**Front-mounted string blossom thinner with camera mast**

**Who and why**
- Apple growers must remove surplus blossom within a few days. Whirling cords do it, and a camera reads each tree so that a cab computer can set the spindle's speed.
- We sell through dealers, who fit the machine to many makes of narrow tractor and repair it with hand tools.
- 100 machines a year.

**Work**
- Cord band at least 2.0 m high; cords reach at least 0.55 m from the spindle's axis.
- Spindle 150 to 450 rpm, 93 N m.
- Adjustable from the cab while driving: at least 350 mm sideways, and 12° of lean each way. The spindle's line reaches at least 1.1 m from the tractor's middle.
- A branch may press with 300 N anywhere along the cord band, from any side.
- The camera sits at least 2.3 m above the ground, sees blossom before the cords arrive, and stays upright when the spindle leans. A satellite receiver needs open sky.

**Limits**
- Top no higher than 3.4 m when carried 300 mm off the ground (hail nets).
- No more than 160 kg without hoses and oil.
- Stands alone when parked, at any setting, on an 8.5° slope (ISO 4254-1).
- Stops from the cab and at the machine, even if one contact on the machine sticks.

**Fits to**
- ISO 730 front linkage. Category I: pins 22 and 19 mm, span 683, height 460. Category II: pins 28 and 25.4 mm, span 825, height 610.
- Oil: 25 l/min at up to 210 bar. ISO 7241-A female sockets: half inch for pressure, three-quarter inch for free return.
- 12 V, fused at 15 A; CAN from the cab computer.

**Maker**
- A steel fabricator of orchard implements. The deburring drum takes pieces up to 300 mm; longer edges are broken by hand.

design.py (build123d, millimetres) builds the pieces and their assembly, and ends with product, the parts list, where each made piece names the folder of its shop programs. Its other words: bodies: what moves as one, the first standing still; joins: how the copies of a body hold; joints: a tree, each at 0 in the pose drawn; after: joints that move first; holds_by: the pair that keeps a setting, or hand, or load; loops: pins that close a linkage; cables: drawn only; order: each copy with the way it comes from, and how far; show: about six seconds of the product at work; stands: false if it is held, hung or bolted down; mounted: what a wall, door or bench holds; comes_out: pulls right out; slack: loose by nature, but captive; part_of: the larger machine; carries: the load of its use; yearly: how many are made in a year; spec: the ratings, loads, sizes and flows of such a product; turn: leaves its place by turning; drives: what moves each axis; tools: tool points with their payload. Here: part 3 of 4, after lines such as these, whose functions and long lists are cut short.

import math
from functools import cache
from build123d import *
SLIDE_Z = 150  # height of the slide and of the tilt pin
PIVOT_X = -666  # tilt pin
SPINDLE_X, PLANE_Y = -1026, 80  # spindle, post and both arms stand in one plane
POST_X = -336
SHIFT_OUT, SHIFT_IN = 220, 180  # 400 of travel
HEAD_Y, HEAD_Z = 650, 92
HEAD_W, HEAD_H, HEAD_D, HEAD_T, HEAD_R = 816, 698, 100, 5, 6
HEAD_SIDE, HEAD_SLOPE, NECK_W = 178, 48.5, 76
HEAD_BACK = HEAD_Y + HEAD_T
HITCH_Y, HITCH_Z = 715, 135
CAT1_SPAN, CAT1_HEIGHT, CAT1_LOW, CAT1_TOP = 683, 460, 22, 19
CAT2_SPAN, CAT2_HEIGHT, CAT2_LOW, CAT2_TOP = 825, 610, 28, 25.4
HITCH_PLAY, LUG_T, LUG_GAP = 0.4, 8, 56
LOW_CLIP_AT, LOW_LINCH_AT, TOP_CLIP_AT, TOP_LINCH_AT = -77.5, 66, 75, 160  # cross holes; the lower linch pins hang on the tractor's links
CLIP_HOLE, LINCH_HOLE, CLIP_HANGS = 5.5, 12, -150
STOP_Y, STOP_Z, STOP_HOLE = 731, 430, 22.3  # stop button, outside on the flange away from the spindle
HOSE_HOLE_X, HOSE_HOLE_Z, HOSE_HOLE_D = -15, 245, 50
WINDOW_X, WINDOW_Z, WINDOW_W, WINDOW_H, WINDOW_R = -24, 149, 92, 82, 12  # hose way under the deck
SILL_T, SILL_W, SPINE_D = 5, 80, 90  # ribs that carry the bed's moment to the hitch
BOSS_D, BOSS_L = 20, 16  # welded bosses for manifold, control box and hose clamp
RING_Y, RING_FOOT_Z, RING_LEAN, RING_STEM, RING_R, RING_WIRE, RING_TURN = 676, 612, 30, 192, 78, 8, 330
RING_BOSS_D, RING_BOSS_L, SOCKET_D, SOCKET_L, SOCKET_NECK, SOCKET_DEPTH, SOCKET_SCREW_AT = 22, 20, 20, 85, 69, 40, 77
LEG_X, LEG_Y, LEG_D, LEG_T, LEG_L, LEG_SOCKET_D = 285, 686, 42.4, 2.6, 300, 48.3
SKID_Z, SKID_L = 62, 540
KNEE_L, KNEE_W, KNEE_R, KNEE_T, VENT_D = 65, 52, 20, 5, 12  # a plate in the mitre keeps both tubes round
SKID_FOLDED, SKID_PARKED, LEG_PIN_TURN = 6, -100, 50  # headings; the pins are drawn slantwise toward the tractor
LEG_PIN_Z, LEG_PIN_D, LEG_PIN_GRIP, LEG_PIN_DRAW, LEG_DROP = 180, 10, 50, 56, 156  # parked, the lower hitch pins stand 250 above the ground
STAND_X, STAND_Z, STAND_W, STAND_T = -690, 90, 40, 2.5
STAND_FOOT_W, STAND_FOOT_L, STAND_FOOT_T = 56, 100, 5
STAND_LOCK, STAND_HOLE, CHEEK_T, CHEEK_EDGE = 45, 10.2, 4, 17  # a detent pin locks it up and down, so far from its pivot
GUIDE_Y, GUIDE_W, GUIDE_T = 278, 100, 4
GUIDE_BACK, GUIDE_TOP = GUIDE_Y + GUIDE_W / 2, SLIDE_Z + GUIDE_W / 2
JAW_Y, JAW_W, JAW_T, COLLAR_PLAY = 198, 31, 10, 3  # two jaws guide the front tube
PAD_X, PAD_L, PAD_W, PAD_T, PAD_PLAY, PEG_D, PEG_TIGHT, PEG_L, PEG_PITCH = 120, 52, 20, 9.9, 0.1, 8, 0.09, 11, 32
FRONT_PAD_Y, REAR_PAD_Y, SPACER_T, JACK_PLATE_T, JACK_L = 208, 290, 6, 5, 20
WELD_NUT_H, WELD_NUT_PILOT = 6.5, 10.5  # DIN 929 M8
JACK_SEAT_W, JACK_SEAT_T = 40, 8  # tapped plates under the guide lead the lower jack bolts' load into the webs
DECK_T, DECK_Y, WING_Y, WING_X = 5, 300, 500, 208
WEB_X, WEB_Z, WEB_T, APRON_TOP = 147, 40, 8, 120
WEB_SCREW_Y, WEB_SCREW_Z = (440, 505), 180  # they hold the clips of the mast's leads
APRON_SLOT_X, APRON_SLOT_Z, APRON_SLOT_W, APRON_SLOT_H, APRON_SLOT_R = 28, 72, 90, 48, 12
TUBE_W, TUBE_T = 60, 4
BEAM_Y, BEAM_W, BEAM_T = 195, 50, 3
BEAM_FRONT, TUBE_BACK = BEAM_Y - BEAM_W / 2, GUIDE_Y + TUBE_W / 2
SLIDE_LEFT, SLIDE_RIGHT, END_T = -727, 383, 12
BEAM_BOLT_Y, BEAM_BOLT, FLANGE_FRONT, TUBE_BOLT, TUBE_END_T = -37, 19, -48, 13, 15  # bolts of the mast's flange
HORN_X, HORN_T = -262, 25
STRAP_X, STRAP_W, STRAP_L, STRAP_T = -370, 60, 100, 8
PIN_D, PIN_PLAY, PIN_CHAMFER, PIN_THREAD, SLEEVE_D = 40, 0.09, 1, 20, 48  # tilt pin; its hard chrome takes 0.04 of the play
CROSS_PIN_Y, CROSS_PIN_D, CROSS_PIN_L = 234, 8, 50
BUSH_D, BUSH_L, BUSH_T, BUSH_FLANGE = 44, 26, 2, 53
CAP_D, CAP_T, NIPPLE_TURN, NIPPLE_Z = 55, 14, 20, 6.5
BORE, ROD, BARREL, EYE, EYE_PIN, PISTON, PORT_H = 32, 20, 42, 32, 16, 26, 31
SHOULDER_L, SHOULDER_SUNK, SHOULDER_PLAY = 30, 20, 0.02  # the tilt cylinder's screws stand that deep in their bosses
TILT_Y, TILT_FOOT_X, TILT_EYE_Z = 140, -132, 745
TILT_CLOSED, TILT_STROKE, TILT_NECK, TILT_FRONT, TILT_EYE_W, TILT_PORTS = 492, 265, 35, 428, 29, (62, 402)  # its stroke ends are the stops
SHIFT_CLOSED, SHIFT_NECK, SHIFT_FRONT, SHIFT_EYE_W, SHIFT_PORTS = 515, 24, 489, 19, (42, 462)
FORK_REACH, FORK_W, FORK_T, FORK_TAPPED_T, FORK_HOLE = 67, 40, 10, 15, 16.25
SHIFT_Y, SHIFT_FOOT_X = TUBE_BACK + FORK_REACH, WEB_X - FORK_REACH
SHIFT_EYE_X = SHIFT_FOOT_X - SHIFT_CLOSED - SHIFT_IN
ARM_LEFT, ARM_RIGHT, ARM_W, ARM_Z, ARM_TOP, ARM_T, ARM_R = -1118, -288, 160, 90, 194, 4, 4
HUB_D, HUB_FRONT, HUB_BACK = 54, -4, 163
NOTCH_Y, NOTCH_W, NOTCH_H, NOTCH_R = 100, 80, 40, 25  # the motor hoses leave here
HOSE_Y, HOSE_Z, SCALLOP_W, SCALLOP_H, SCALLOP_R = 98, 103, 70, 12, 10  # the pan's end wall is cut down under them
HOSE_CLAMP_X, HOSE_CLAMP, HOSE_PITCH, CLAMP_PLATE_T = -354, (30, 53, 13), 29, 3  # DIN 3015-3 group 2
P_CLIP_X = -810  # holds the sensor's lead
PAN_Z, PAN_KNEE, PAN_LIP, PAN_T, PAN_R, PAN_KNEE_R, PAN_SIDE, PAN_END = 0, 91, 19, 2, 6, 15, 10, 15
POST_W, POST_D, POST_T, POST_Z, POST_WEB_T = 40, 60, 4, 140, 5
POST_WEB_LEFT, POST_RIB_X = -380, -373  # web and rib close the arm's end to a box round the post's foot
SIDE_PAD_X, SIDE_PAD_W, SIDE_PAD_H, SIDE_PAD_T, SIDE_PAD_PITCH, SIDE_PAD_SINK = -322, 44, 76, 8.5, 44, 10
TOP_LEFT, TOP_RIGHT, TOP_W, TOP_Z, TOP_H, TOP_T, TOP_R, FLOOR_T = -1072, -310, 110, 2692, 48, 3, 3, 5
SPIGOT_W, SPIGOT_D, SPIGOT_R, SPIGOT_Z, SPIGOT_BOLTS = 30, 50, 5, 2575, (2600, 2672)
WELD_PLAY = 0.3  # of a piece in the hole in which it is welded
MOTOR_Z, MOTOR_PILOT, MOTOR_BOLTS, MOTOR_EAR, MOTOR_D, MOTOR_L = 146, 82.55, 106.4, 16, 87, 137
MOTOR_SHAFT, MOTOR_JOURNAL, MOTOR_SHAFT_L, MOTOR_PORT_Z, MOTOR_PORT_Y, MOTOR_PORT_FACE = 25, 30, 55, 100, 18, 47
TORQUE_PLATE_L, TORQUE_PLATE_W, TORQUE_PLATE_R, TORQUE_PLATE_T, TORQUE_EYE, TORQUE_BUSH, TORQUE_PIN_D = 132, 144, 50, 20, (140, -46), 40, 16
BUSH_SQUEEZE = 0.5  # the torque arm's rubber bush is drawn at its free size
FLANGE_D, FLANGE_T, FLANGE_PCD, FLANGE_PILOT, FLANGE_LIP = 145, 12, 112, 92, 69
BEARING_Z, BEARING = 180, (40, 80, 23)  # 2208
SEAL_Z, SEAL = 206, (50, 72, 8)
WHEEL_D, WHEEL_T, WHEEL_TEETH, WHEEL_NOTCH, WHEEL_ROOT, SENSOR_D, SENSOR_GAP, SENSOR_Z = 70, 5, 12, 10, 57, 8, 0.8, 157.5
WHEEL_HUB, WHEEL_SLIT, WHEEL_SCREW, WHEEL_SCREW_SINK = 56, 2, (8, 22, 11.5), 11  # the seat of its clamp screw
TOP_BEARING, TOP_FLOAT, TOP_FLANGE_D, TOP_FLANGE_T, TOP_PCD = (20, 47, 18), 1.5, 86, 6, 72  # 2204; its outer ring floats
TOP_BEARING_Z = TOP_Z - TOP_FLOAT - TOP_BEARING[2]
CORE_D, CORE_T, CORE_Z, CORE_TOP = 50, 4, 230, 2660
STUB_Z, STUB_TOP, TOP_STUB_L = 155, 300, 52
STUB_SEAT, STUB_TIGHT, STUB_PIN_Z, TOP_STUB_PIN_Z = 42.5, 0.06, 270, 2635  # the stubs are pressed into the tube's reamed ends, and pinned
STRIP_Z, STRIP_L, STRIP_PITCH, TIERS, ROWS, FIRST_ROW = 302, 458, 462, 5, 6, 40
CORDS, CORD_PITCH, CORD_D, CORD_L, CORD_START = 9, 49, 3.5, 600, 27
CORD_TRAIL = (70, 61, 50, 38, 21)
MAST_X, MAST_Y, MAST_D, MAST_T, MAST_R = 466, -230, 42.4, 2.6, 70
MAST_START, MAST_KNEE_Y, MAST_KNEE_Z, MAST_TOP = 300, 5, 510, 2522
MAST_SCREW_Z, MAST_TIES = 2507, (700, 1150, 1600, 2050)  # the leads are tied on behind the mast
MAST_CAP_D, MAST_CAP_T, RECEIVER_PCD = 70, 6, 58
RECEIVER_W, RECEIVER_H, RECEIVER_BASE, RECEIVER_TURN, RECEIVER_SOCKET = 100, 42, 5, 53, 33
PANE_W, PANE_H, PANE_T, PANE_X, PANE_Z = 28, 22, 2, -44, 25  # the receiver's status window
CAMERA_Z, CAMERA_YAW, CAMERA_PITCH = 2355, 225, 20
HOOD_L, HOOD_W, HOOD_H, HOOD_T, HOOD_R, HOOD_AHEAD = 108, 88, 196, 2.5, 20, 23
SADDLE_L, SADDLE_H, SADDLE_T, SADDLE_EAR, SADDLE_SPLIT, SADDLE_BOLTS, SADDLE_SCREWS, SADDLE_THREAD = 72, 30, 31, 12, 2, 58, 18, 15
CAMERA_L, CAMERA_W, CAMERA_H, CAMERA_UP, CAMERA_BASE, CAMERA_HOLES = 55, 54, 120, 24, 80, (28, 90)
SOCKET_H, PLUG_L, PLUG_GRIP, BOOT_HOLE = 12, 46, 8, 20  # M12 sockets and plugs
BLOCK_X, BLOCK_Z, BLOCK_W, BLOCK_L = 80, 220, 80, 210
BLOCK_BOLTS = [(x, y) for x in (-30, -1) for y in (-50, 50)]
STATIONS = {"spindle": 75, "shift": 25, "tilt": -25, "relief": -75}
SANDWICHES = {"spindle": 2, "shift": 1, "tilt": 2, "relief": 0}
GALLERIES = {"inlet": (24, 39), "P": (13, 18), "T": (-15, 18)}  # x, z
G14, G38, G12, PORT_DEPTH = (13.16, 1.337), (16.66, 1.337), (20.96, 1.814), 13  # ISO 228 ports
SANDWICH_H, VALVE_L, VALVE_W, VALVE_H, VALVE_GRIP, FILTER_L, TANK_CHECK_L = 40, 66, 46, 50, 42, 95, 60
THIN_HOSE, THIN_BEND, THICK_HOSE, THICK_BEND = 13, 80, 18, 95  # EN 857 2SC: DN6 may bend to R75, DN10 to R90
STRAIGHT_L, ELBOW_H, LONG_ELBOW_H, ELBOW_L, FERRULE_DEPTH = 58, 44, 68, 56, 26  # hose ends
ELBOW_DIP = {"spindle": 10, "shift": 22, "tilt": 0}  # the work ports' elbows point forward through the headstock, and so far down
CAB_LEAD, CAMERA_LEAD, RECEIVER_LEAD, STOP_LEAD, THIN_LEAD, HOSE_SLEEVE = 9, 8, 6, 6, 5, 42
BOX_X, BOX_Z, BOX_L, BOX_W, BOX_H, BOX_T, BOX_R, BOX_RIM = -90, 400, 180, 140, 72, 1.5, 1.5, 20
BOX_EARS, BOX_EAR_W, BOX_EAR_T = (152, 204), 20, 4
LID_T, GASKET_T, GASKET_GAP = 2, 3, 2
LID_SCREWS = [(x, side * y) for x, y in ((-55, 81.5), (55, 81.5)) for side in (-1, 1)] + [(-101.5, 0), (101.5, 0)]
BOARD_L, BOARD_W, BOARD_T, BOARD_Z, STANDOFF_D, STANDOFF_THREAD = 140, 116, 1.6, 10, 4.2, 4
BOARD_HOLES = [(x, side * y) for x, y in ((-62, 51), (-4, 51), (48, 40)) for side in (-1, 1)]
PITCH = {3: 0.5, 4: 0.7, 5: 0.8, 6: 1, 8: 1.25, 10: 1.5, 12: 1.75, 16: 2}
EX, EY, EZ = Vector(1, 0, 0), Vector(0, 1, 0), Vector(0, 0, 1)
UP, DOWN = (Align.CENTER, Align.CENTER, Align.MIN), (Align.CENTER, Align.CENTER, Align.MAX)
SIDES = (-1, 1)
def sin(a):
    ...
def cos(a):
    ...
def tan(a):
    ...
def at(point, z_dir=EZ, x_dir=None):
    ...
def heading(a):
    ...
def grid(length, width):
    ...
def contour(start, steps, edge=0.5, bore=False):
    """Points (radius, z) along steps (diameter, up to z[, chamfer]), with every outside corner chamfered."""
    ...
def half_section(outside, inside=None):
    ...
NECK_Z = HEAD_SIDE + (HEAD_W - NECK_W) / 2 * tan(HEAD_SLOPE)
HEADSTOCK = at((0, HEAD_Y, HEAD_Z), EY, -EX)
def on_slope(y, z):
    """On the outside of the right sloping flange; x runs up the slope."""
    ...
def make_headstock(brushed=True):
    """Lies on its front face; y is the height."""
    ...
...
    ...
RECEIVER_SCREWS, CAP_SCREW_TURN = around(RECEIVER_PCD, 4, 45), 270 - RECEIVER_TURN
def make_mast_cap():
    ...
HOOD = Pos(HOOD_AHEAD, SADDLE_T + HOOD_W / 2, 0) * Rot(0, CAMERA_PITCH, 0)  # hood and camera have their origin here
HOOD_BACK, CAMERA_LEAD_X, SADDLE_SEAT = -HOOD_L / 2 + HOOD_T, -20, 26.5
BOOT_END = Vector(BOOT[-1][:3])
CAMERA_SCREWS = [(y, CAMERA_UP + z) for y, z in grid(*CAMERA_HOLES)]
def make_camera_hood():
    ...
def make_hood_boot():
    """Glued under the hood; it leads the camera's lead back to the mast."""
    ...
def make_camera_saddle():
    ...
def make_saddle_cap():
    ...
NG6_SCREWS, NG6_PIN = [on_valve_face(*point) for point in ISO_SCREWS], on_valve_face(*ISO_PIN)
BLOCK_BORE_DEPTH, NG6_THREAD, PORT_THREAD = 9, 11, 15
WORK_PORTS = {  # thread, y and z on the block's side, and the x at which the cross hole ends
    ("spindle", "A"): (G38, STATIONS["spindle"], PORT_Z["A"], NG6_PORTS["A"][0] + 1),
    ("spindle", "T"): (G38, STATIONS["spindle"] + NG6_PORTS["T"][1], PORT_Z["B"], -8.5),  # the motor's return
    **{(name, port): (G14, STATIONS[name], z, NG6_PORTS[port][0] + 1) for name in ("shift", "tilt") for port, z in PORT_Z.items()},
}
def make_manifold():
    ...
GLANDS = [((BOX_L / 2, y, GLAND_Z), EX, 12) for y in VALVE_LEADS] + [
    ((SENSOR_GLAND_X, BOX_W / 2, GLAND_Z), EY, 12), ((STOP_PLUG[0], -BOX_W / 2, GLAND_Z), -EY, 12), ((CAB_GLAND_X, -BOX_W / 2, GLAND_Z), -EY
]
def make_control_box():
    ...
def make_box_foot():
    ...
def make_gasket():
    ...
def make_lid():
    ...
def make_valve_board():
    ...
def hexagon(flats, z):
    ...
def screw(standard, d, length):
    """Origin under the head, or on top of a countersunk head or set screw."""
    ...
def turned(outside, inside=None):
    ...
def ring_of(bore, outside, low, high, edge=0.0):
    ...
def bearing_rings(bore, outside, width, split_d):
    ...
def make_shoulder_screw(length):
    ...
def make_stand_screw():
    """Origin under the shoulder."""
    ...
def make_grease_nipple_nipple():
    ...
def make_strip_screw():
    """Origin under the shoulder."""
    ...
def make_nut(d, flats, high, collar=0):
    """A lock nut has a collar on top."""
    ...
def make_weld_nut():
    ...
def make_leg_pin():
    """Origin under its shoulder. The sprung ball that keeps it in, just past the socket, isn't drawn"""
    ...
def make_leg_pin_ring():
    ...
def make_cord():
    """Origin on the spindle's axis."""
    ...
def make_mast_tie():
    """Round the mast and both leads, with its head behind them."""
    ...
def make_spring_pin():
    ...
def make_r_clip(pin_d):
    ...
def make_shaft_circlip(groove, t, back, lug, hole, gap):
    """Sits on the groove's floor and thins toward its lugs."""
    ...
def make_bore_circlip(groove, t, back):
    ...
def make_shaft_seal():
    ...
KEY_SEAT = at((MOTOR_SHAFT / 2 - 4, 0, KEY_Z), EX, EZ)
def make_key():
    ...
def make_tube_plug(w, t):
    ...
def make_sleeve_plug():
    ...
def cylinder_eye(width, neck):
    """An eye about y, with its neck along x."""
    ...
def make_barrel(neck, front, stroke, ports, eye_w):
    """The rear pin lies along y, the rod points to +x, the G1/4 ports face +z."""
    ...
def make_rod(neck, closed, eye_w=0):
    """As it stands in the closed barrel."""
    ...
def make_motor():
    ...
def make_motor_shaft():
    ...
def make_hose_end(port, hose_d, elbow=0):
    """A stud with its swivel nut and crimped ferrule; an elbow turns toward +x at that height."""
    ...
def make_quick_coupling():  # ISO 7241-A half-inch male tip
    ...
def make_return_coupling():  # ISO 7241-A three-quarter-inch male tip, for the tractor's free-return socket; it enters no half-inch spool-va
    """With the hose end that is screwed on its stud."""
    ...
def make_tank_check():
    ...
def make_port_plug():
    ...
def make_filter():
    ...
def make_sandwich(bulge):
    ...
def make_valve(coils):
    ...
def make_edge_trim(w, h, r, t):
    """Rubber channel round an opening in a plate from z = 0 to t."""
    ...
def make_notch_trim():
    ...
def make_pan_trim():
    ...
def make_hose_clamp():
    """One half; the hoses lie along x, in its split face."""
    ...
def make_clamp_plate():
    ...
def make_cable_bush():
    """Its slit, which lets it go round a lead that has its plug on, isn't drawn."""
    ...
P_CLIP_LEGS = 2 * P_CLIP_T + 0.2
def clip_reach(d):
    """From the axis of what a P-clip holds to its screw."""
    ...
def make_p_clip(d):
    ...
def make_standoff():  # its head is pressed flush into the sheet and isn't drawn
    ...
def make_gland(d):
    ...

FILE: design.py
def make_lock_nut(d):
    with BuildPart() as nut:
        extrude(hexagon(d + 3, 0), 2.5)
        Hole(d / 2)
    return nut.part


CAMERA_LENSES = [at((HOOD_BACK + CAMERA_L, 0, CAMERA_UP + side * CAMERA_BASE / 2), EX) for side in SIDES]
CAMERA_SOCKET = at((CAMERA_LEAD_X, 0, CAMERA_UP - CAMERA_H / 2), -EZ)
RECEIVER_OUTLET = at((RECEIVER_SOCKET, RECEIVER_SOCKET, 0), -EZ)
PANE = at((PANE_X, 0, PANE_Z), -EX, EY)


def make_camera():
    """Sits high in the hood, so that a hand reaches its plug from the front."""
    with BuildPart() as camera:
        with BuildSketch(Plane.YZ.offset(HOOD_BACK)):
            with Locations((0, CAMERA_UP)):
                RectangleRounded(CAMERA_W, CAMERA_H, 10)
        extrude(amount=CAMERA_L)
        with Locations(*CAMERA_LENSES):
            Cylinder(19, 26, align=UP)
            with Locations((0, 0, 26)):
                Cylinder(15, 6, align=DOWN, mode=Mode.SUBTRACT)
        with Locations(CAMERA_SOCKET):
            Cylinder(12 / 2, SOCKET_H, align=UP)  # M12, X-coded
        with Locations(*[at((HOOD_BACK, y, z), -EX) for y, z in CAMERA_SCREWS]):
            Hole(4 / 2, 9)
    return camera.part


def make_data_plug():
    """The lead enters at z = 0."""
    with BuildPart() as plug:
        revolve(half_section(contour(0, [(12, 12), (16, 34, 1), (15, PLUG_L)])), Axis.Z)
        with Locations((0, 0, PLUG_L)):
            Hole(12 / 2, PLUG_GRIP)
    return plug.part


def make_receiver_base():
    with BuildPart() as base:
        with BuildSketch():
            RectangleRounded(RECEIVER_W - 2, RECEIVER_W - 2, 9)
        extrude(amount=RECEIVER_BASE)
        with Locations((0, 0, RECEIVER_BASE)):
            Box(RECEIVER_W - 20, RECEIVER_W - 20, 20, align=UP)
        with Locations(RECEIVER_OUTLET):
            Cylinder(12 / 2, SOCKET_H, align=UP)  # M12 socket, beside the mast
        with Locations(*RECEIVER_SCREWS):
            Cylinder(4 / 2, 8, align=UP, mode=Mode.SUBTRACT)
    return base.part


def make_receiver_cover():
    with BuildPart() as cover:
        with BuildSketch(Plane.XY.offset(RECEIVER_BASE)):
            RectangleRounded(RECEIVER_W, RECEIVER_W, 10)
        extrude(amount=RECEIVER_H - RECEIVER_BASE, taper=7)
        fillet(cover.faces().sort_by(Axis.Z)[-1].edges(), 4)
        with Locations((0, 0, RECEIVER_BASE)):
            Box(RECEIVER_W - 19, RECEIVER_W - 19, 28, align=UP, mode=Mode.SUBTRACT)
        with Locations(PANE):
            Box(PANE_W, PANE_H, 10, align=UP, mode=Mode.SUBTRACT)
    return cover.part


def make_receiver_window():
    with BuildPart() as pane:
        Box(PANE_W, PANE_H, PANE_T, align=UP)
    return pane.part


STOP_NECK, STOP_BACK = 13, 48


def make_stop_body():
    with BuildPart() as body:
        Cylinder(29.5 / 2, 11, align=UP)
        fillet(body.edges().group_by(Axis.Z)[-1], 1.2)
        Cylinder(22 / 2, STOP_NECK, align=DOWN)
        with Locations((0, 0, 11)):
            Hole(9.17, 6)
    return body.part


def make_stop_head():
    with BuildPart() as head:
        with Locations((0, 0, 20)):
            Cylinder(40 / 2, 19, align=UP)
            fillet(head.edges().group_by(Axis.Z)[-1], 9.5)
            fillet(head.edges().group_by(Axis.Z)[0], 1.5)
            Cylinder(9.02, 9.8, align=DOWN)
    return head.part


def make_stop_nut():
    with BuildPart() as nut:
        with BuildSketch(Plane.XY.offset(-HEAD_T - 6)):
            Circle(29 / 2)
            with PolarLocations(29 / 2, 12):
                Circle(1.45, mode=Mode.SUBTRACT)
        extrude(amount=6)
        Hole(22 / 2)
    return nut.part


def make_stop_contacts():
    """Both contacts lie in a sealed housing, with a gland for the lead."""
    with BuildPart() as contacts:
        revolve(half_section(contour(-STOP_BACK, [(13, 10 - STOP_BACK, 1), (29, -STOP_NECK, 1)])), Axis.Z)
    return contacts.part


# ======== Places
SPINDLE = Pos(SPINDLE_X, PLANE_Y, 0)
ROTOR = SPINDLE * Rot(0, 0, FIRST_ROW)
ON_PIVOT = lambda y, way=EY: at((PIVOT_X, y, SLIDE_Z), way, EZ)
PIVOT_CAP = at((PIVOT_X, PIN_FRONT, SLIDE_Z), -EY, (cos(NIPPLE_TURN), 0, sin(NIPPLE_TURN)))
ACROSS = lambda x, y, z: at((x, y, z), EX, EY)  # a plate that stands across the slide
TILT_FOOT, TILT_EYE = Vector(TILT_FOOT_X, TILT_Y, SLIDE_Z), Vector(POST_X, TILT_Y, TILT_EYE_Z)
TILT_WAY = (TILT_EYE - TILT_FOOT).normalized()
TILT_BARREL = at(TILT_FOOT, EY.cross(TILT_WAY), TILT_WAY)
TILT_OUT = (TILT_EYE - TILT_FOOT).length - TILT_CLOSED
SHIFT_EYE = Vector(SHIFT_EYE_X, SHIFT_Y, SLIDE_Z)
SHIFT_BARREL = at((SHIFT_FOOT_X, SHIFT_Y, SLIDE_Z), EY, -EX)
FORK_Z = SLIDE_Z + SHOULDER_L / 2 - FORK_T / 2
FORKS = [at((SHIFT_FOOT_X, SHIFT_Y, FORK_Z), EZ, -EX), at((SHIFT_EYE_X, SHIFT_Y, FORK_Z), EZ, EY)]
RING = Pos(-NECK_W / 2 - (HEAD_Z + NECK_Z - RING_FOOT_Z) / tan(HEAD_SLOPE), RING_Y, RING_FOOT_Z) * Rot(0, -RING_LEAN, 0)
BLOCK = at((BLOCK_X, HEAD_BACK + BOSS_L, BLOCK_Z), EY, EX)
BOX_SEAT = at((BOX_X, HEAD_BACK + BOSS_L, BOX_Z), EY, EX)
BOX = BOX_SEAT * Pos(0, 0, BOX_EAR_T)
LID = BOX * Pos(0, 0, BOX_H + GASKET_GAP)
STOP = on_slope(STOP_Y, STOP_Z)
STATION = {name: BLOCK * Pos(0, y, BLOCK_W) for name, y in STATIONS.items()}
VALVE = {name: place * Pos(0, 0, SANDWICH_H * SANDWICHES[name]) for name, place in STATION.items()}
WORK_PORT = {(name, port): BLOCK * at((-BLOCK_W / 2, y, z), -EX, (0, sin(ELBOW_DIP[name]), -cos(ELBOW_DIP[name]))) for (name, port), (_, y, z, _) in WORK_PORTS.items()}
GALLERY_TOP, GALLERY_FOOT = ({name: BLOCK * at((x, side * BLOCK_L / 2, z), EY * side, EZ) for name, (x, z) in GALLERIES.items()} for side in SIDES)
SUPPLY_PORTS = [GALLERY_TOP["inlet"] * Pos(0, 0, FILTER_L), GALLERY_TOP["T"] * Pos(0, 0, TANK_CHECK_L)]
TILT_PORT = [TILT_BARREL * at((x, 0, PORT_H), EZ, -EX) for x in TILT_PORTS]
SHIFT_PORT = [SHIFT_BARREL * at((x, 0, PORT_H), EZ, -EX) for x in SHIFT_PORTS]
MOTOR_PORT = [at((SPINDLE_X + MOTOR_PORT_FACE, PLANE_Y + side * MOTOR_PORT_Y, MOTOR_PORT_Z), EX) for side in SIDES]
SENSOR = at((SPINDLE_X + WHEEL_D / 2 + SENSOR_GAP, PLANE_Y, SENSOR_Z), EX)
SENSOR_L = 85
P_CLIP = at((P_CLIP_X, PLANE_Y, ARM_TOP - ARM_T), -EZ, EY)
HOSE_GRIP, CLAMP_H = Pos(HOSE_CLAMP_X, HOSE_Y, HOSE_Z), HOSE_CLAMP[2] + CLAMP_PLATE_T
CLAMP_HALVES = [HOSE_GRIP, HOSE_GRIP * Rot(180, 0, 0)]
BOSSES = [(BLOCK, BLOCK_BOLTS), (BOX_SEAT, grid(*BOX_EARS)), (HOSE_GRIP * Pos(0, 0, CLAMP_H + BOSS_L), [(0, 0)])]
TWO_LEADS = CAMERA_LEAD + RECEIVER_LEAD
WEB_CLIPS = [at((WEB_X, y, WEB_SCREW_Z - clip_reach(TWO_LEADS)), -EX, EZ) for y in WEB_SCREW_Y]
CLIP_LEGS = [place * Pos(clip_reach(d), 0, P_CLIP_LEGS) for place, d in zip([P_CLIP, *WEB_CLIPS], (THIN_LEAD, TWO_LEADS, TWO_LEADS))]
TORQUE_ARM = SPINDLE * Pos(*TORQUE_EYE, 0)
MAST_SLOPE = at(MAST_FOOT + (MAST_LINE[2] + MAST_LINE[3]) / 2, MAST_LINE[3] - MAST_LINE[2], EX)
CAMERA = Pos(MAST_X, MAST_Y, CAMERA_Z) * Rot(0, 0, CAMERA_YAW)
RECEIVER = Pos(MAST_X, MAST_Y, MAST_TOP) * Rot(0, 0, RECEIVER_TURN)
PLUGGED = Pos(0, 0, SOCKET_H - PLUG_GRIP + PLUG_L) * Rot(180, 0, 0)
MAST_PLUGS = [CAMERA * HOOD * CAMERA_SOCKET * PLUGGED, RECEIVER * Pos(0, 0, MAST_CAP_T) * RECEIVER_OUTLET * PLUGGED]
LEGS = [Pos(side * LEG_X, LEG_Y, SKID_Z) * Rot(0, 0, SKID_FOLDED + 180 * (side > 0)) for side in SIDES]
LEG_PINS = [at(Vector(side * LEG_X, LEG_Y, LEG_PIN_Z) + heading(LEG_PIN_TURN) * LEG_PIN_GRIP / 2, heading(LEG_PIN_TURN), EZ) for side in SIDES]
KNEE = Rot(0, -LEG_MITRE, 0) * Pos((KNEE_L + KNEE_T - LEG_D / cos(LEG_MITRE)) / 2, 0, -KNEE_T / 2)  # flush with the skid's underside
STAND = Pos(STAND_X, GUIDE_Y, STAND_Z) * Rot(0, -90, 0)
STAND_PIVOT = at((STAND_X, GUIDE_Y - LEG_PIN_GRIP / 2, STAND_Z), -EY, EX)  # on the outside of the front cheek
STAND_PIN = at((STAND_X + STAND_LOCK, GUIDE_Y + LEG_PIN_GRIP / 2, STAND_Z), EY, EZ)
HITCH = [at((side * HEAD_W / 2, HITCH_Y, HITCH_Z), EX * side, -EZ) for side in SIDES]
TOP_HITCH = at((-LUG_GAP / 2 - LUG_T, HITCH_Y, HITCH_Z + CAT2_HEIGHT), EX, -EZ) * Rot(0, 0, CLIP_HANGS)
PADS = [at(Vector(side * PAD_X, y, SLIDE_Z) + way * GUIDE_INSIDE, -way, EX) for y, way in FIXED_PADS + SET_PADS for side in SIDES]
JACKS, PAD_BACK = PADS[len(PADS) // 2 :], GUIDE_INSIDE - TUBE_W / 2 - PAD_PLAY - PAD_T
JACK_SEATS = [JAW_T] * 2 + [GUIDE_T + JACK_SEAT_T] * 2 + [GUIDE_T + WELD_NUT_H] * 2
STRIPS = [ROTOR * at((0, 0, z), EZ, way) for way in ROW_WAYS for z in TIER_Z]  # opposite strips are matched by weight, and are changed in pairs
CORD_SEATS = [place * Pos(0, 0, z) * Rot(CORD_TRAIL[k] if n % TIERS == 0 and k < len(CORD_TRAIL) else 0, 0, 0) for n, place in enumerate(STRIPS) for k, z in enumerate(CORD_PLACES)]
TRACTOR_ENDS = [at((x, 960, z), EY) for x, z in ((-270, 550), (-220, 550), (-305, 555), (-340, 590), (-335, 560))]  # pressure, tank, cab lead, camera, receiver

if __name__ == "__main__":
    lug, hitch_lug, low_pin, boss, pad = make_top_lug(), make_hitch_lug(), make_lower_hitch_pin(), make_weld_boss(), make_wear_pad()
    box_foot, gland_nut, jaw, jack_plate, jack_seat, strap = make_box_foot(), make_lock_nut(12), make_jaw(), make_jack_plate(), make_jack_seat(), make_tie_strap()
    leg_socket, leg, skid, leg_pin, leg_ring, low_clip = make_leg_socket(), make_leg(), make_skid(), make_leg_pin(), make_leg_pin_ring(), make_r_clip(CAT1_LOW)
    fork, tapped_fork, horn, shim, strip, cord, strip_screw = make_fork_lug(), make_tapped_lug(), make_horn(), make_pad_shim(), make_cord_strip(), make_cord(), make_strip_screw()
    shoulder, long_shoulder, spring_pin, port_plug = make_shoulder_screw(SHOULDER_L), make_shoulder_screw(SHOULDER_L + SHOULDER_SUNK), make_spring_pin(), make_port_plug()
    weld_nut, jack_nut, flange_nut, clip_nut, web_clip, tie = make_weld_nut(), make_nut(8, 13, 4), make_nut(8, 13, 6.8, 2.4), make_nut(4, 7, 3.2, 1.8), make_p_clip(TWO_LEADS), make_mast_tie()
    bush = turned(tuple(contour(BUSH_T - BUSH_L, [(BUSH_D, 0), (BUSH_FLANGE, BUSH_T, 0)])), tuple(contour(BUSH_T - BUSH_L, [(PIN_D, BUSH_T)], bore=True)))
    clinch = turned(((CLINCH_D / 2, -0.9), (CLINCH_D / 2, 0), (4.35, 0), (4.35, 2)), ((2.5, -0.9), (2.5, 2)))
    standoff, washer = make_standoff(), ring_of(5.3, 10, 0, 1)
    grommet = turned(tuple(contour(-HEAD_T - 2, [(HOSE_HOLE_D + 8, -HEAD_T), (HOSE_HOLE_D, 0), (HOSE_HOLE_D + 8, 2)], 0)), tuple(contour(-HEAD_T - 2, [(HOSE_HOLE_D - 6, 2)], 1, bore=True)))
    lower_bearing, top_bearing = bearing_rings(*BEARING, 57), bearing_rings(*TOP_BEARING, 31)
    thin_end, thin_elbow, long_thin_elbow = (make_hose_end(G14, THIN_HOSE, high) for high in (0, ELBOW_H, LONG_ELBOW_H))
    thick_elbow, motor_end = make_hose_end(G38, THICK_HOSE, ELBOW_H), make_hose_end(G12, THICK_HOSE)
    check_block, two_coils, gland = make_sandwich(12), make_valve(SIDES), make_gland(12)
    knee_plate, cheek, hose_clamp, clamp_plate = make_knee_plate(), make_stand_cheek(), make_hose_clamp(), make_clamp_plate()
    lens, data_plug = turned(tuple(contour(20, [(30, 23)], 0))), make_data_plug()
    assembly = Compound(children=[
        HEADSTOCK * make_headstock(),  # Headstock-1
        Pos(0, HEAD_BACK, HEAD_Z) * make_sill(),  # Sill-1
        ACROSS(WEB_X, HEAD_BACK, HEAD_Z + SILL_T) * make_spine(),  # Spine-1
        *[ACROSS(x, HITCH_Y, HITCH_Z + CAT2_HEIGHT) * lug for x in (-LUG_GAP / 2 - LUG_T, LUG_GAP / 2)],  # Top lug
        *[ACROSS(x, HITCH_Y, HITCH_Z) * hitch_lug for x in (-CAT1_SPAN / 2, CAT1_SPAN / 2 - LUG_T)],  # Hitch lug
        *[place * low_pin for place in HITCH],  # Lower hitch pin
        TOP_HITCH * make_top_link_pin(),  # Top link pin-1
        *[at((side * (HEAD_W / 2 + LOW_CLIP_AT), HITCH_Y, HITCH_Z), -EX, -EY) * low_clip for side in SIDES],  # Lower R-clip
        TOP_HITCH * Pos(0, 0, TOP_CLIP_AT) * make_r_clip(CAT2_TOP),  # R-clip-1
        *[at((side * LEG_X, LEG_Y, HEAD_Z + SILL_T), EZ, EX * side) * leg_socket for side in SIDES],  # Leg socket
        *[place * leg for place in LEGS],  # Leg
        *[place * at((0, 0, 0), EX, EZ) * skid for place in LEGS],  # Skid
        *[place * KNEE * knee_plate for place in LEGS],  # Knee plate
        *[place * leg_pin for place in (*LEG_PINS, STAND_PIN)],  # Leg pin
        *[place * leg_ring for place in (*LEG_PINS, STAND_PIN)],  # Leg pin ring
        *[STAND_PIVOT * Pos(0, 0, -z) * cheek for z in (CHEEK_T, LEG_PIN_GRIP)],  # Stand cheek
        STAND * make_stand(),  # Stand-1
        STAND * Pos(0, 0, -STAND_L - STAND_FOOT_T) * make_stand_foot(),  # Stand foot-1
        STAND_PIVOT * Rot(180, 0, 0) * make_stand_screw(),  # Stand screw-1
        STAND_PIVOT * ring_of(8.4, 16, 0, 1.6),  # Stand washer-1
        STAND_PIVOT * Pos(0, 0, 1.6) * flange_nut,  # Stand nut-1
        *[place * Pos(x, y, -BOSS_L) * boss for place, points in BOSSES for x, y in points],  # Weld boss
        RING * make_ring_boss(),  # Ring boss-1
        RING * Pos(0, 0, RING_BOSS_L) * make_ring_socket(),  # Ring socket-1
        RING * make_hose_ring(),  # Hose ring-1
        RING * at((0, RING_WIRE / 2 + 8, RING_BOSS_L + SOCKET_SCREW_AT), EY) * screw("ISO4026", 6, 8),  # Set screw-1
        at((HOSE_HOLE_X, HEAD_Y, HOSE_HOLE_Z), -EY) * grommet,  # Hose grommet-1
        at((WINDOW_X, HEAD_Y, WINDOW_Z), EY, EX) * make_edge_trim(WINDOW_W, WINDOW_H, WINDOW_R, HEAD_T),  # Window trim-1
        at((APRON_SLOT_X, GUIDE_BACK, APRON_SLOT_Z), EY, EX) * make_edge_trim(APRON_SLOT_W, APRON_SLOT_H, APRON_SLOT_R, DECK_T),  # Apron trim-1
        Pos(0, GUIDE_Y, SLIDE_Z) * make_guide(),  # Guide-1
        Pos(0, HEAD_Y, GUIDE_TOP) * make_deck(),  # Deck-1
        ACROSS(-WEB_X - WEB_T, GUIDE_BACK, SLIDE_Z) * make_left_web(),  # Left web-1
        ACROSS(WEB_X, GUIDE_BACK, SLIDE_Z) * make_right_web(),  # Right web-1
        at((0, GUIDE_BACK + DECK_T, WEB_Z), -EY, EX) * make_apron(),  # Apron-1
        at((0, GUIDE_BACK + DECK_T + 0.5, WEB_Z + WELD_PLAY), EX.cross(BED_FLOOR_RUN), EX) * make_bed_floor(),  # Bed floor-1
        *[Pos(0, JAW_Y, SLIDE_Z + z) * jaw for z in (-GUIDE_INSIDE - JAW_T, GUIDE_INSIDE)],  # Jaw
        *[place * shim for place in PADS[: -len(JACKS)]],  # Pad shim
        *[place * Pos(0, 0, PAD_BACK - JACK_PLATE_T) * jack_plate for place in JACKS],  # Jack plate
        *[place * Pos(0, 0, PAD_BACK) * pad for place in PADS],  # Wear pad
        *[place * Pos(0, 0, -GUIDE_T - JACK_SEAT_T) * jack_seat for place in JACKS[2:4]],  # Jack seat
        *[place * at((0, 0, -GUIDE_T), -EZ) * weld_nut for place in JACKS[4:]],  # Weld nut
        *[place * at((0, 0, PAD_BACK - JACK_PLATE_T - JACK_L), -EZ) * screw("ISO4017", 8, JACK_L) for place in JACKS],  # Jack bolt
        *[place * at((0, 0, -seat), -EZ) * jack_nut for place, seat in zip(JACKS, JACK_SEATS)],  # Jack nut
        *[place * web_clip for place in WEB_CLIPS],  # Web clip
        *[at((WEB_X + WEB_T, y, WEB_SCREW_Z), EX) * screw("ISO7380", 4, 20) for y in WEB_SCREW_Y],  # Web screw
        *[place * Pos(0, 0, 0.8) * clip_nut for place in CLIP_LEGS[1:]],  # Web nut
        FORKS[0] * Pos(0, 0, -SHOULDER_L) * fork,  # Fork lug-1
        FORKS[0] * tapped_fork,  # Tapped lug-1
        FORKS[1] * Pos(0, 0, -SHOULDER_L) * fork,  # Slide fork lug-1
        FORKS[1] * tapped_fork,  # Slide tapped lug-1
        *[place * Rot(180, 0, 0) * shoulder for place in FORKS],  # Shoulder screw
        *[at(eye + way * (SHOULDER_L / 2 + SHOULDER_SUNK), -way) * long_shoulder for eye, way in ((TILT_FOOT, EY), (TILT_EYE, -EY))],  # Long shoulder screw
        SHIFT_BARREL * make_barrel(SHIFT_NECK, SHIFT_FRONT, SHIFT_OUT + SHIFT_IN, SHIFT_PORTS, SHIFT_EYE_W),  # Shift barrel-1
        SHIFT_BARREL * Pos(SHIFT_IN, 0, 0) * make_rod(SHIFT_NECK, SHIFT_CLOSED, SHIFT_EYE_W),  # Shift rod-1
        Pos(PIVOT_X, GUIDE_Y, SLIDE_Z) * make_slide_tube(),  # Slide tube-1
        Pos(PIVOT_X, BEAM_Y, SLIDE_Z) * make_front_tube(),  # Front tube-1
        at((SLIDE_LEFT, GUIDE_Y, SLIDE_Z), -EX, EY) * make_tube_plug(TUBE_W, TUBE_T),  # Slide plug-1
        at((SLIDE_LEFT, BEAM_Y, SLIDE_Z), -EX, EY) * make_tube_plug(BEAM_W, BEAM_T),  # Front plug-1
        *[at((HORN_X, BEAM_FRONT + HORN_T * (side > 0), SLIDE_Z + side * TUBE_W / 2), -EY * side, EX) * horn for side in SIDES],  # Horn
        *[Pos(STRAP_X, BEAM_Y + 5 + STRAP_L / 2, SLIDE_Z + z) * strap for z in (-TUBE_W / 2 - STRAP_T, TUBE_W / 2)],  # Tie strap
        ACROSS(SLIDE_RIGHT - END_T, BEAM_Y, SLIDE_Z) * make_beam_flange(),  # Beam flange-1
        ACROSS(SLIDE_RIGHT - TUBE_END_T, GUIDE_Y, SLIDE_Z) * make_tube_end(),  # Tube end-1
        ON_PIVOT(SLEEVE_FRONT) * make_pivot_sleeve(),  # Pivot sleeve-1
        ON_PIVOT(PIN_FRONT) * make_tilt_pin(),  # Tilt pin-1

        PIVOT_CAP * make_pivot_cap(),  # Pivot cap-1
        PIVOT_CAP * Pos(0, 0, CAP_T - 0.04) * screw("ISO10642", 8, 30),  # Cap screw-1
        PIVOT_CAP * NIPPLE * make_grease_nipple_nipple(),  # Grease nipple-1
        ON_PIVOT(SLEEVE_BACK) * make_sleeve_plug(),  # Sleeve plug-1
        *[place * Pos(0, 0, CROSS_PIN_L / 2) * spring_pin for place in [Pos(PIVOT_X, CROSS_PIN_Y, SLIDE_Z)] + [ROTOR * at((0, 0, z), EX) for z in (STUB_PIN_Z, TOP_STUB_PIN_Z)]],  # Spring pin
        at((TILT_FOOT_X, BEAM_FRONT, SLIDE_Z), -EY) * make_slide_boss(),  # Slide boss-1
        at((POST_X, PLANE_Y + POST_D / 2, TILT_EYE_Z), EY) * make_post_boss(),  # Post boss-1
        TILT_BARREL * make_barrel(TILT_NECK, TILT_FRONT, TILT_STROKE, TILT_PORTS, TILT_EYE_W),  # Tilt barrel-1
        TILT_BARREL * Pos(TILT_OUT, 0, 0) * make_rod(TILT_NECK, TILT_CLOSED),  # Tilt rod-1
        TILT_BARREL * Pos(TILT_OUT + TILT_CLOSED, 0, 0) * cylinder_eye(TILT_EYE_W, -22),  # Tilt eye-1
        LOWER_ARM * make_lower_arm(),  # Lower arm-1
        ON_PIVOT(HUB_FRONT) * make_pivot_hub(),  # Pivot hub-1
        *[place * bush for place in (ON_PIVOT(HUB_FRONT, -EY), ON_PIVOT(HUB_BACK))],  # Pivot bush
        at((POST_X, PLANE_Y, POST_Z), EX, EZ) * make_post(),  # Post-1
        Pos(POST_X, PLANE_Y, POST_Z - POST_WEB_T) * make_post_web(),  # Post web-1
        ACROSS(POST_RIB_X, PLANE_Y, POST_Z) * make_post_rib(),  # Post rib-1
        at((SIDE_PAD_X, ARM_W, SLIDE_Z), EY, EZ) * make_side_pad(),  # Side pad-1
        *[at((SIDE_PAD_X, ARM_W + SIDE_PAD_T - 0.48, SLIDE_Z + side * SIDE_PAD_PITCH / 2), EY) * screw("ISO10642", 4, 12) for side in SIDES],  # Side pad screw
        ACROSS(ARM_RIGHT - ARM_T, NOTCH_Y, ARM_Z) * make_notch_trim(),  # Notch trim-1
        P_CLIP * make_p_clip(THIN_LEAD),  # P-clip-1
        *[place * ring_of(4.3, 9, 0, 0.8) for place in CLIP_LEGS],  # Clip washer
        CLIP_LEGS[0] * Pos(0, 0, 0.8) * screw("ISO7380", 4, 8),  # Clip screw-1
        *[place * hose_clamp for place in CLAMP_HALVES],  # Hose clamp
        *[place * Pos(0, 0, CLAMP_H - CLAMP_PLATE_T) * clamp_plate for place in CLAMP_HALVES],  # Hose clamp plate
        CLAMP_HALVES[1] * Pos(0, 0, CLAMP_H) * screw("ISO4017", 8, 45),  # Hose clamp bolt-1
        PAN * make_pan(),  # Pan-1
        PAN * SCALLOP * make_pan_trim(),  # Pan trim-1
        *[at(point - way * (ARM_T + PAN_PLAY + PAN_T), -way) * clinch for point, way in PAN_FIXINGS],  # Clinch nut
        *[at(point, way) * screw("ISO7380", 5, 10) for point, way in PAN_FIXINGS],  # Pan screw
        SPINDLE * at((0, 0, TOP_Z + TOP_H), -EZ, EX) * make_top_arm(),  # Top arm-1
        SPINDLE * Pos(0, 0, TOP_Z) * make_arm_floor(),  # Arm floor-1
        Pos(SPIGOT_X, PLANE_Y, SPIGOT_Z) * make_spigot(),  # Spigot-1
        *[at((POST_X + POST_W / 2, PLANE_Y, z), EX) * screw("ISO4017", 8, 20) for z in SPIGOT_BOLTS],  # Post bolt
        SPINDLE * Pos(0, 0, TOP_Z) * make_top_housing(),  # Top housing-1
        *[SPINDLE * at((x, y, TOP_Z - TOP_FLANGE_T), -EZ) * screw("ISO4762", 5, 12) for x, y in TOP_SCREWS],  # Housing screw
        SPINDLE * Pos(0, 0, TOP_BEARING_Z) * top_bearing[0],  # Top bearing inner ring-1
        SPINDLE * Pos(0, 0, TOP_BEARING_Z) * top_bearing[1],  # Top bearing outer ring-1
        ROTOR * Pos(0, 0, TOP_Z - TOP_FLOAT) * make_shaft_circlip(TOP_GROOVE[0], 1.2, 2.6, 4, 2, 3.6),  # Top circlip-1
        SPINDLE * Pos(0, 0, ARM_TOP) * make_spindle_flange(),  # Spindle flange-1
        *[SPINDLE * Pos(x, y, ARM_TOP + FLANGE_T - 0.04) * screw("ISO10642", 8, 30) for x, y in FLANGE_SCREWS],  # Flange screw
        *[SPINDLE * at((x, y, ARM_TOP - ARM_T), -EZ) * flange_nut for x, y in FLANGE_SCREWS],  # Flange nut
        SPINDLE * Pos(0, 0, BEARING_Z) * lower_bearing[0],  # Lower bearing inner ring-1
        SPINDLE * Pos(0, 0, BEARING_Z) * lower_bearing[1],  # Lower bearing outer ring-1
        SPINDLE * Pos(0, 0, BEARING_Z - 2.5) * make_bore_circlip(FLANGE_GROOVE[0], 2.5, 7),  # Bore circlip-1
        ROTOR * Pos(0, 0, BEARING_Z - 1.75) * make_shaft_circlip(STUB_GROOVE[0], 1.75, 4.4, 6, 2.5, 6),  # Shaft circlip-1
        SPINDLE * Pos(0, 0, SEAL_Z) * make_shaft_seal(),  # Shaft seal-1
        SPINDLE * Pos(0, 0, MOTOR_Z) * make_torque_plate(),  # Torque plate-1
        TORQUE_ARM * Pos(0, 0, MOTOR_Z) * ring_of(TORQUE_PIN_D - BUSH_SQUEEZE, TORQUE_BUSH + 2 * BUSH_SQUEEZE, 0, TORQUE_PLATE_T, 1),  # Torque bush-1
        TORQUE_ARM * at((0, 0, ARM_TOP - ARM_T), -EZ) * make_torque_pin(),  # Torque pin-1
        SPINDLE * Pos(0, 0, MOTOR_Z) * make_motor(),  # Motor-1
        ROTOR * Pos(0, 0, MOTOR_Z) * make_motor_shaft(),  # Motor shaft-1
        ROTOR * KEY_SEAT * make_key(),  # Key-1
        *[SPINDLE * at((0, side * MOTOR_BOLTS / 2, MOTOR_Z - MOTOR_EAR), -EZ) * screw("ISO4762", 12, 35) for side in SIDES],  # Motor screw
        SENSOR * turned(tuple(contour(0, [(SENSOR_D, 50), (SENSOR_D - 1, SENSOR_L, 1)]))),  # Speed sensor-1
        at((SPINDLE_X + TORQUE_PLATE_L / 2, PLANE_Y, SENSOR_Z), EX) * make_nut(SENSOR_D, 13, 4),  # Sensor nut-1
        ROTOR * Pos(0, 0, ARM_TOP) * make_lower_stub(),  # Lower stub-1
        SPINDLE * Pos(0, 0, STUB_Z) * make_pulse_wheel(),  # Pulse wheel-1
        SPINDLE * Pos(0, 0, STUB_Z) * at(WHEEL_SCREW, EX) * screw("ISO4762", 6, 25),  # Wheel screw-1
        ROTOR * Pos(0, 0, CORE_Z) * make_spindle_tube(),  # Spindle tube-1
        ROTOR * Pos(0, 0, CORE_TOP) * make_upper_stub(),  # Upper stub-1
        *[place * strip for place in STRIPS],  # Cord strip
        *[place * cord for place in CORD_SEATS],  # Cord
        *[place * at((CORE_D / 2, 0, z), EX) * strip_screw for place in STRIPS for z in STRIP_HOLES],  # Strip screw
        Pos(MAST_FOOT) * make_mast(),  # Mast-1
        ACROSS(*MAST_FOOT) * make_mast_flange(),  # Mast flange-1
        *[place * screw("ISO4017", 8, 25) for place in [ACROSS(*MAST_FOOT) * at((x, y, -END_T), -EZ) for x, y in BEAM_BOLTS] + [ACROSS(*MAST_FOOT) * Pos(x, y, END_T) for x, y in TUBE_BOLTS]],  # Mast bolt
        *[place * tie for place in [MAST_SLOPE] + [Pos(MAST_X, MAST_Y, z) for z in MAST_TIES]],  # Mast tie
        CAMERA * at(BOOT_END, -EZ) * make_cable_bush(),  # Cable bush-1
        RECEIVER * make_mast_cap(),  # Mast cap-1
        MAST_SCREW * screw("ISO7380", 6, 12),  # Mast cap screw-1
        RECEIVER * Pos(0, 0, MAST_CAP_T) * make_receiver_base(),  # Receiver base-1
        RECEIVER * Pos(0, 0, MAST_CAP_T) * make_receiver_cover(),  # Receiver cover-1
        RECEIVER * Pos(0, 0, MAST_CAP_T) * PANE * make_receiver_window(),  # Receiver window-1
        *[RECEIVER * at((x, y, 0), -EZ) * screw("ISO4762", 4, 12) for x, y in RECEIVER_SCREWS],  # Receiver screw
        CAMERA * HOOD * make_camera_hood(),  # Camera hood-1
        CAMERA * make_hood_boot(),  # Hood boot-1
        CAMERA * HOOD * make_camera(),  # Camera-1
        *[CAMERA * HOOD * place * lens for place in CAMERA_LENSES],  # Camera lens
        *[CAMERA * HOOD * at((-HOOD_L / 2, y, z), -EX) * screw("ISO7380", 4, 10) for y, z in CAMERA_SCREWS],  # Camera screw
        CAMERA * make_camera_saddle(),  # Camera saddle-1
        CAMERA * make_saddle_cap(),  # Saddle cap-1
        *[CAMERA * at((side * SADDLE_SCREWS / 2, SADDLE_T, 0), -EY) * ring_of(5, 6, -8, 0) for side in SIDES],  # Hood insert
        *[CAMERA * at((side * SADDLE_SCREWS / 2, SADDLE_SEAT, 0), -EY) * screw("ISO4762", 5, 12) for side in SIDES],  # Saddle screw
        *[CAMERA * at((side * SADDLE_BOLTS / 2, -SADDLE_EAR - SADDLE_SPLIT / 2, 0), -EY) * screw("ISO4762", 6, 25) for side in SIDES],  # Clamp screw
        BLOCK * make_manifold(),  # Manifold-1
        *[BLOCK * Pos(x, y, BLOCK_W - BLOCK_BORE_DEPTH) * screw("ISO4762", 8, 80) for x, y in BLOCK_BOLTS],  # Manifold screw
        *[place * port_plug for place in (*GALLERY_FOOT.values(), GALLERY_TOP["P"])],  # Port plug
        GALLERY_TOP["inlet"] * make_filter(),  # Filter-1
        GALLERY_TOP["T"] * make_tank_check(),  # Tank check-1
        STATION["spindle"] * make_sandwich(20),  # Shut-off valve-1
        VALVE["spindle"] * Pos(0, 0, -SANDWICH_H) * make_sandwich(20),  # Motor relief-1
        STATION["tilt"] * make_sandwich(30),  # Reducing valve-1
        *[VALVE[name] * Pos(0, 0, -SANDWICH_H) * check_block for name in ("shift", "tilt")],  # Check block
        VALVE["spindle"] * make_valve((-1,)),  # Speed valve-1
        *[VALVE[name] * two_coils for name in ("shift", "tilt")],  # Cylinder valve
        VALVE["relief"] * make_valve((1,)),  # Relief valve-1
        *[VALVE[name] * Pos(x, y, VALVE_GRIP) * screw("ISO4762", 5, 130) for name in ("spindle", "tilt") for x, y in NG6_SCREWS],  # Stack screw
        *[VALVE["shift"] * Pos(x, y, VALVE_GRIP) * screw("ISO4762", 5, 90) for x, y in NG6_SCREWS],  # Valve screw
        *[VALVE["relief"] * Pos(x, y, VALVE_GRIP) * screw("ISO4762", 5, 50) for x, y in NG6_SCREWS],  # Relief screw
        *[place * thin_end for place in (SHIFT_PORT[0], TILT_PORT[0])],  # Thin hose end
        *[place * thin_elbow for place in (SHIFT_PORT[1], TILT_PORT[1], WORK_PORT["shift", "B"], WORK_PORT["tilt", "B"])],  # Thin hose elbow
        *[WORK_PORT[name, "A"] * long_thin_elbow for name in ("shift", "tilt")],  # Long thin elbow
        WORK_PORT["spindle", "A"] * make_hose_end(G38, THICK_HOSE, LONG_ELBOW_H),  # Long thick elbow-1
        *[place * thick_elbow for place in (*SUPPLY_PORTS, WORK_PORT["spindle", "T"])],  # Thick hose elbow
        *[place * motor_end for place in MOTOR_PORT],  # Motor hose end
        TRACTOR_ENDS[0] * make_quick_coupling(),  # Quick coupling-1
        TRACTOR_ENDS[1] * make_return_coupling(),  # Return coupling-1
        TRACTOR_ENDS[2] * turned(tuple(contour(0, [(15, 15), (26, 55, 2), (30, 72, 1)])), tuple(contour(0, [(CAB_LEAD, FERRULE_DEPTH), (20, 72)], 0))),  # Cab plug-1
        *[place * data_plug for place in TRACTOR_ENDS[3:] + MAST_PLUGS],  # Data plug
        BOX * make_control_box(),  # Control box-1
        *[BOX_SEAT * Pos(side * BOX_EARS[0] / 2, 0, 0) * box_foot for side in SIDES],  # Box foot
        *[BOX * Pos(x, y, 0) * screw("ISO4017", 8, 16) for x, y in grid(*BOX_EARS)],  # Box bolt
        *[BOX * Pos(x, y, 0) * standoff for x, y in BOARD_HOLES],  # Standoff
        BOX * Pos(0, 0, BOARD_Z) * make_valve_board(),  # Valve board-1
        *[BOX * Pos(x, y, BOARD_Z + BOARD_T) * screw("ISO7380", 3, 5) for x, y in BOARD_HOLES],  # Board screw
        *[BOX * at(point, way) * gland for point, way, _ in GLANDS[:-1]],  # Gland
        *[BOX * at(point, -way) * Pos(0, 0, BOX_T) * gland_nut for point, way, _ in GLANDS[:-1]],  # Gland nut
        BOX * at(*GLANDS[-1][:2]) * make_gland(16),  # Cab gland-1
        BOX * at(GLANDS[-1][0], EY) * Pos(0, 0, BOX_T) * make_lock_nut(16),  # Cab gland nut-1
        *[BOX * at((x, y, BOX_H - BOX_T), -EZ) * clinch for x, y in LID_SCREWS],  # Lid nut
        BOX * Pos(0, 0, BOX_H + (GASKET_GAP - GASKET_T) / 2) * make_gasket(),  # Gasket-1
        *[BOX * Pos(x, y, BOX_H + z) * washer for z in (0, GASKET_GAP / 2) for x, y in LID_SCREWS],  # Lid washer
        LID * make_lid(),  # Lid-1
        *[LID * Pos(x, y, LID_T) * screw("ISO7380", 5, 10) for x, y in LID_SCREWS],  # Lid screw
        STOP * make_stop_body(),  # Stop body-1
        STOP * make_stop_head(),  # Stop head-1
        STOP * make_stop_nut(),  # Stop nut-1
        STOP * make_stop_contacts(),  # Stop contacts-1
    ])

# ======== Product
def made(folder, material, finish, **more):
    return {"folder": folder, "material": material, "finish": finish, **more}


def bought(name, material, finish, grams, *threads):
    return {"bought": name, "material": material, "finish": finish, "grams": grams, **({"threads": list(threads)} if threads else {})}


def thread(male, size, start, way, length):
    return {"male": male, "d": size[0], "pitch": size[1], "from": list(Vector(start)), "to": list(Vector(start) + way * length)}


def each(name, *numbers):
    return [f"{name}-{k}" for k in numbers or [1]]


def count(name, last):
    return each(name, *range(1, last + 1))


def joined(how, first, *others):
    return [[other, first, how] for other in others]


def put(names, way=None, travel=None):
    names = [names] if isinstance(names, str) else names
    return {"put": names, **({"from": list(way), "travel": travel} if way else {})}


def guided(names, *moves):
    """The moves run from its place outward."""
    return {**put(names), "path": [list(Vector(move)) for move in moves]}


def group(name, way, travel, *steps):
    return [{"group": name, "steps": list(steps)}, put("@" + name, way, travel)]


def out(place, length=0):
    return place * Pos(0, 0, length)


def into(place, length=0):
    return out(place, length) * Rot(180, 0, 0)


def way_of(place):
    return place.z_axis.direction


def laid(radius, *runs):
    """Stations (body, point, way) along runs of (body, corners), straight between the corners and bent at them.

    A corner is a place or a point, and may have a radius of its own as a fourth figure.
    """
    corners = [(body, c.position, radius) if isinstance(c, Location) else (body, Vector(*tuple(c)[:3]), (*c, radius)[3]) for body, *run in runs for c in run]
    ways = [(b[1] - a[1]).normalized() for a, b in zip(corners, corners[1:])]
    stations = [(*corners[0][:2], ways[0])]
    for (body, point, r), a, b in zip(corners[1:], ways, ways[1:]):
        half = a.get_angle(b) / 2
        middle = [(body, point + (b - a).normalized() * r * (1 / cos(half) - 1), (a + b).normalized())] if half > 15 else []
        stations += [(body, point - a * r * tan(half), a), *middle, (body, point + b * r * tan(half), b)]
    return stations + [(*corners[-1][:2], ways[-1])]


def beside(stations, left, above=0):
    return [(body, point + EZ.cross(way).normalized() * left + EZ * above, way) for body, point, way in stations]


def cable(d, finish, stations):
    return {"d": d, "finish": finish, "through": [[body, [round(v, 1) for v in point], [round(v, 3) for v in way]] for body, point, way in stations]}


S235, S355, C45, ALLOY = "mild steel S235", "structural steel S355", "steel C45", "aluminium 6061-T6"
RED, WHITE, ZINC, BLACK, CORD_BLACK = "#c8140f paint", "#eeeeea paint", "zinc steel", "black plastic", "#101218 plastic"
M4, M10, M8_FINE, M12_FINE = (4, PITCH[4]), (10, PITCH[10]), (SENSOR_D, 1), (12, 1)
SHIFT_CYLINDER = f"double-acting hydraulic cylinder 32/20, stroke {SHIFT_OUT + SHIFT_IN}, {SHIFT_CLOSED} closed, 16 mm eyes, 180 bar"
TILT_CYLINDER = f"double-acting hydraulic cylinder 32/20, stroke {TILT_STROKE}, {TILT_CLOSED} closed, 16 mm eyes, 180 bar"
MOTOR = "hydraulic orbital motor 50 cm3, SAE A flange, 25 mm keyed shaft with M8 end thread, 93 N m at 140 bar, 2 x G1/2"
STEREO = "stereo camera with image processor, IP67, power over Ethernet 12 W, M12 X-coded"
GNSS = "GNSS receiver with antenna, 12 V 1.5 W, IP67, M12 plug"
BUTTON = "emergency stop button 22 mm, 40 mm head, twist release, 2 NC in a sealed rear housing with gland, IP67"
DETENT = "detent pin 10 x 50 with ring, stainless, 47 kN double shear"
LOW_BALLS, TOP_BALLS = "self-aligning ball bearing 2208-2RS, 40 x 80 x 23", "self-aligning ball bearing 2204-2RS, 20 x 47 x 18"
STRIP_COUNT, MAST_TIE_NAMES = ROWS * TIERS, count("Mast tie", len(MAST_TIES) + 1)
STRIP_CORDS = {f"Cord strip-{n + 1}": each("Cord", *range(n * CORDS + 1, (n + 1) * CORDS + 1)) for n in range(STRIP_COUNT)}

PIECES = {
    "Headstock": made("headstock", S355, RED),
    "Sill": made("sill", S355, RED),
    "Spine": made("spine", S355, RED),
    "Top lug": made("top_lug", S235, RED),
    "Hitch lug": made("hitch_lug", S235, RED),
    "Lower hitch pin": made("lower_hitch_pin", C45, ZINC),
    "Top link pin": made("top_link_pin", C45, ZINC),
    "Weld boss": made("weld_boss", S235, RED),
    "Ring boss": made("ring_boss", S235, RED, threads=[thread(False, M10, (0, 0, RING_BOSS_L), -EZ, 16)]),
    "Ring socket": made("ring_socket", S235, ZINC, threads=[thread(True, M10, (0, 0, -3), -EZ, 12)]),
    "Hose ring": made("hose_ring", "spring steel", "#5a5048 steel"),
    "Leg socket": made("leg_socket", S235, RED),
    "Leg": made("leg", S355, ZINC),
    "Skid": made("skid", S355, ZINC),
    "Knee plate": made("knee_plate", S355, ZINC),
    "Stand": made("stand", S235, ZINC),
    "Stand foot": made("stand_foot", S235, ZINC),
    "Stand cheek": made("stand_cheek", S235, WHITE),
    "Guide": made("guide", S235, RED),
    "Jaw": made("jaw", S355, RED),
    "Deck": made("deck", S235, RED),
    "Left web": made("left_web", S355, RED),
    "Right web": made("right_web", S355, RED),
    "Bed floor": made("bed_floor", S235, RED),
    "Apron": made("apron", S235, RED),
    "Wear pad": made("wear_pad", "acetal (POM)", BLACK),
    "Pad shim": made("pad_shim", S235, ZINC),
    "Jack plate": made("jack_plate", S355, ZINC),
    "Jack seat": made("jack_seat", S355, RED),
    "Fork lug": made("fork_lug", S235, RED),
    "Tapped lug": made("tapped_lug", S235, RED),
    "Slide fork lug": made("fork_lug", S235, WHITE),
    "Slide tapped lug": made("tapped_lug", S235, WHITE),
    "Slide tube": made("slide_tube", S355, WHITE),
    "Front tube": made("front_tube", S235, WHITE),
    "Horn": made("horn", S235, WHITE),
    "Tie strap": made("tie_strap", S235, WHITE),
    "Beam flange": made("beam_flange", S235, WHITE),
    "Tube end": made("tube_end", S235, WHITE),
    "Pivot sleeve": made("pivot_sleeve", S235, WHITE),
    "Tilt pin": made("tilt_pin", "alloy steel 42CrMo4", "chrome"),
    "Pivot cap": made("pivot_cap", S235, WHITE),
    "Slide boss": made("slide_boss", S355, WHITE),
    "Post boss": made("post_boss", S355, RED),
    "Lower arm": made("lower_arm", S235, RED),
    "Pivot hub": made("pivot_hub", S235, RED),
    "Post": made("post", S355, RED),
    "Post web": made("post_web", S235, RED),

    "Post rib": made("post_rib", S235, RED),
    "Side pad": made("side_pad", "acetal (POM)", "white plastic"),
    "Pan": made("pan", "steel DC01", WHITE),
    "Top arm": made("top_arm", S235, RED),
    "Arm floor": made("arm_floor", S235, RED),
    "Spigot": made("spigot", S235, RED),
    "Top housing": made("top_housing", S235, ZINC),
    "Spindle flange": made("spindle_flange", S235, ZINC),
    "Torque plate": made("torque_plate", ALLOY, "aluminium", threads=[thread(False, M8_FINE, (TORQUE_PLATE_L / 2, 0, SENSOR_Z - MOTOR_Z), -EX, 24)]),
    "Torque pin": made("torque_pin", S235, RED),
    "Lower stub": made("lower_stub", C45, ZINC),
    "Upper stub": made("upper_stub", C45, ZINC),
    "Pulse wheel": made("pulse_wheel", S235, ZINC),
    "Spindle tube": made("spindle_tube", S355, WHITE),
    "Cord strip": made("cord_strip", "TPU", CORD_BLACK),
    "Mast": made("mast", S355, ZINC),
    "Mast flange": made("mast_flange", S235, ZINC),
    "Mast cap": made("mast_cap", ALLOY, "aluminium"),
    "Camera hood": made("camera_hood", "PA12", "silver paint", inside=BLACK),
    "Hood boot": made("hood_boot", "PA12", "silver paint"),
    "Camera saddle": made("camera_saddle", ALLOY, "aluminium"),
    "Saddle cap": made("saddle_cap", ALLOY, "aluminium"),
    "Manifold": made("manifold", ALLOY, "aluminium"),
    "Control box": made("control_box", "steel DC01", "grey paint"),
    "Box foot": made("box_foot", S235, "grey paint"),
    "Lid": made("lid", "steel DC01", "grey paint"),
    "Gasket": made("gasket", "foam", "black foam"),
    "Valve board": made("valve_board", "FR4", "green"),
    "Shift barrel": bought(SHIFT_CYLINDER, "steel", RED, 2750, *[thread(False, G14, (x, 0, PORT_H), -EZ, PORT_DEPTH) for x in SHIFT_PORTS]),
    "Shift rod": bought(SHIFT_CYLINDER, "steel, hard chromed", "chrome", 1410),
    "Tilt barrel": bought(TILT_CYLINDER, "steel", RED, 2350, *[thread(False, G14, (x, 0, PORT_H), -EZ, PORT_DEPTH) for x in TILT_PORTS]),
    "Tilt rod": bought(TILT_CYLINDER, "steel, hard chromed", "chrome", 1060),
    "Tilt eye": bought(TILT_CYLINDER, "steel", RED, 170),
    "Motor": bought(MOTOR, "cast iron", "black paint", 5200, *[thread(False, G12, (MOTOR_PORT_FACE, side * MOTOR_PORT_Y, MOTOR_PORT_Z - MOTOR_Z), -EX, 15) for side in SIDES]),
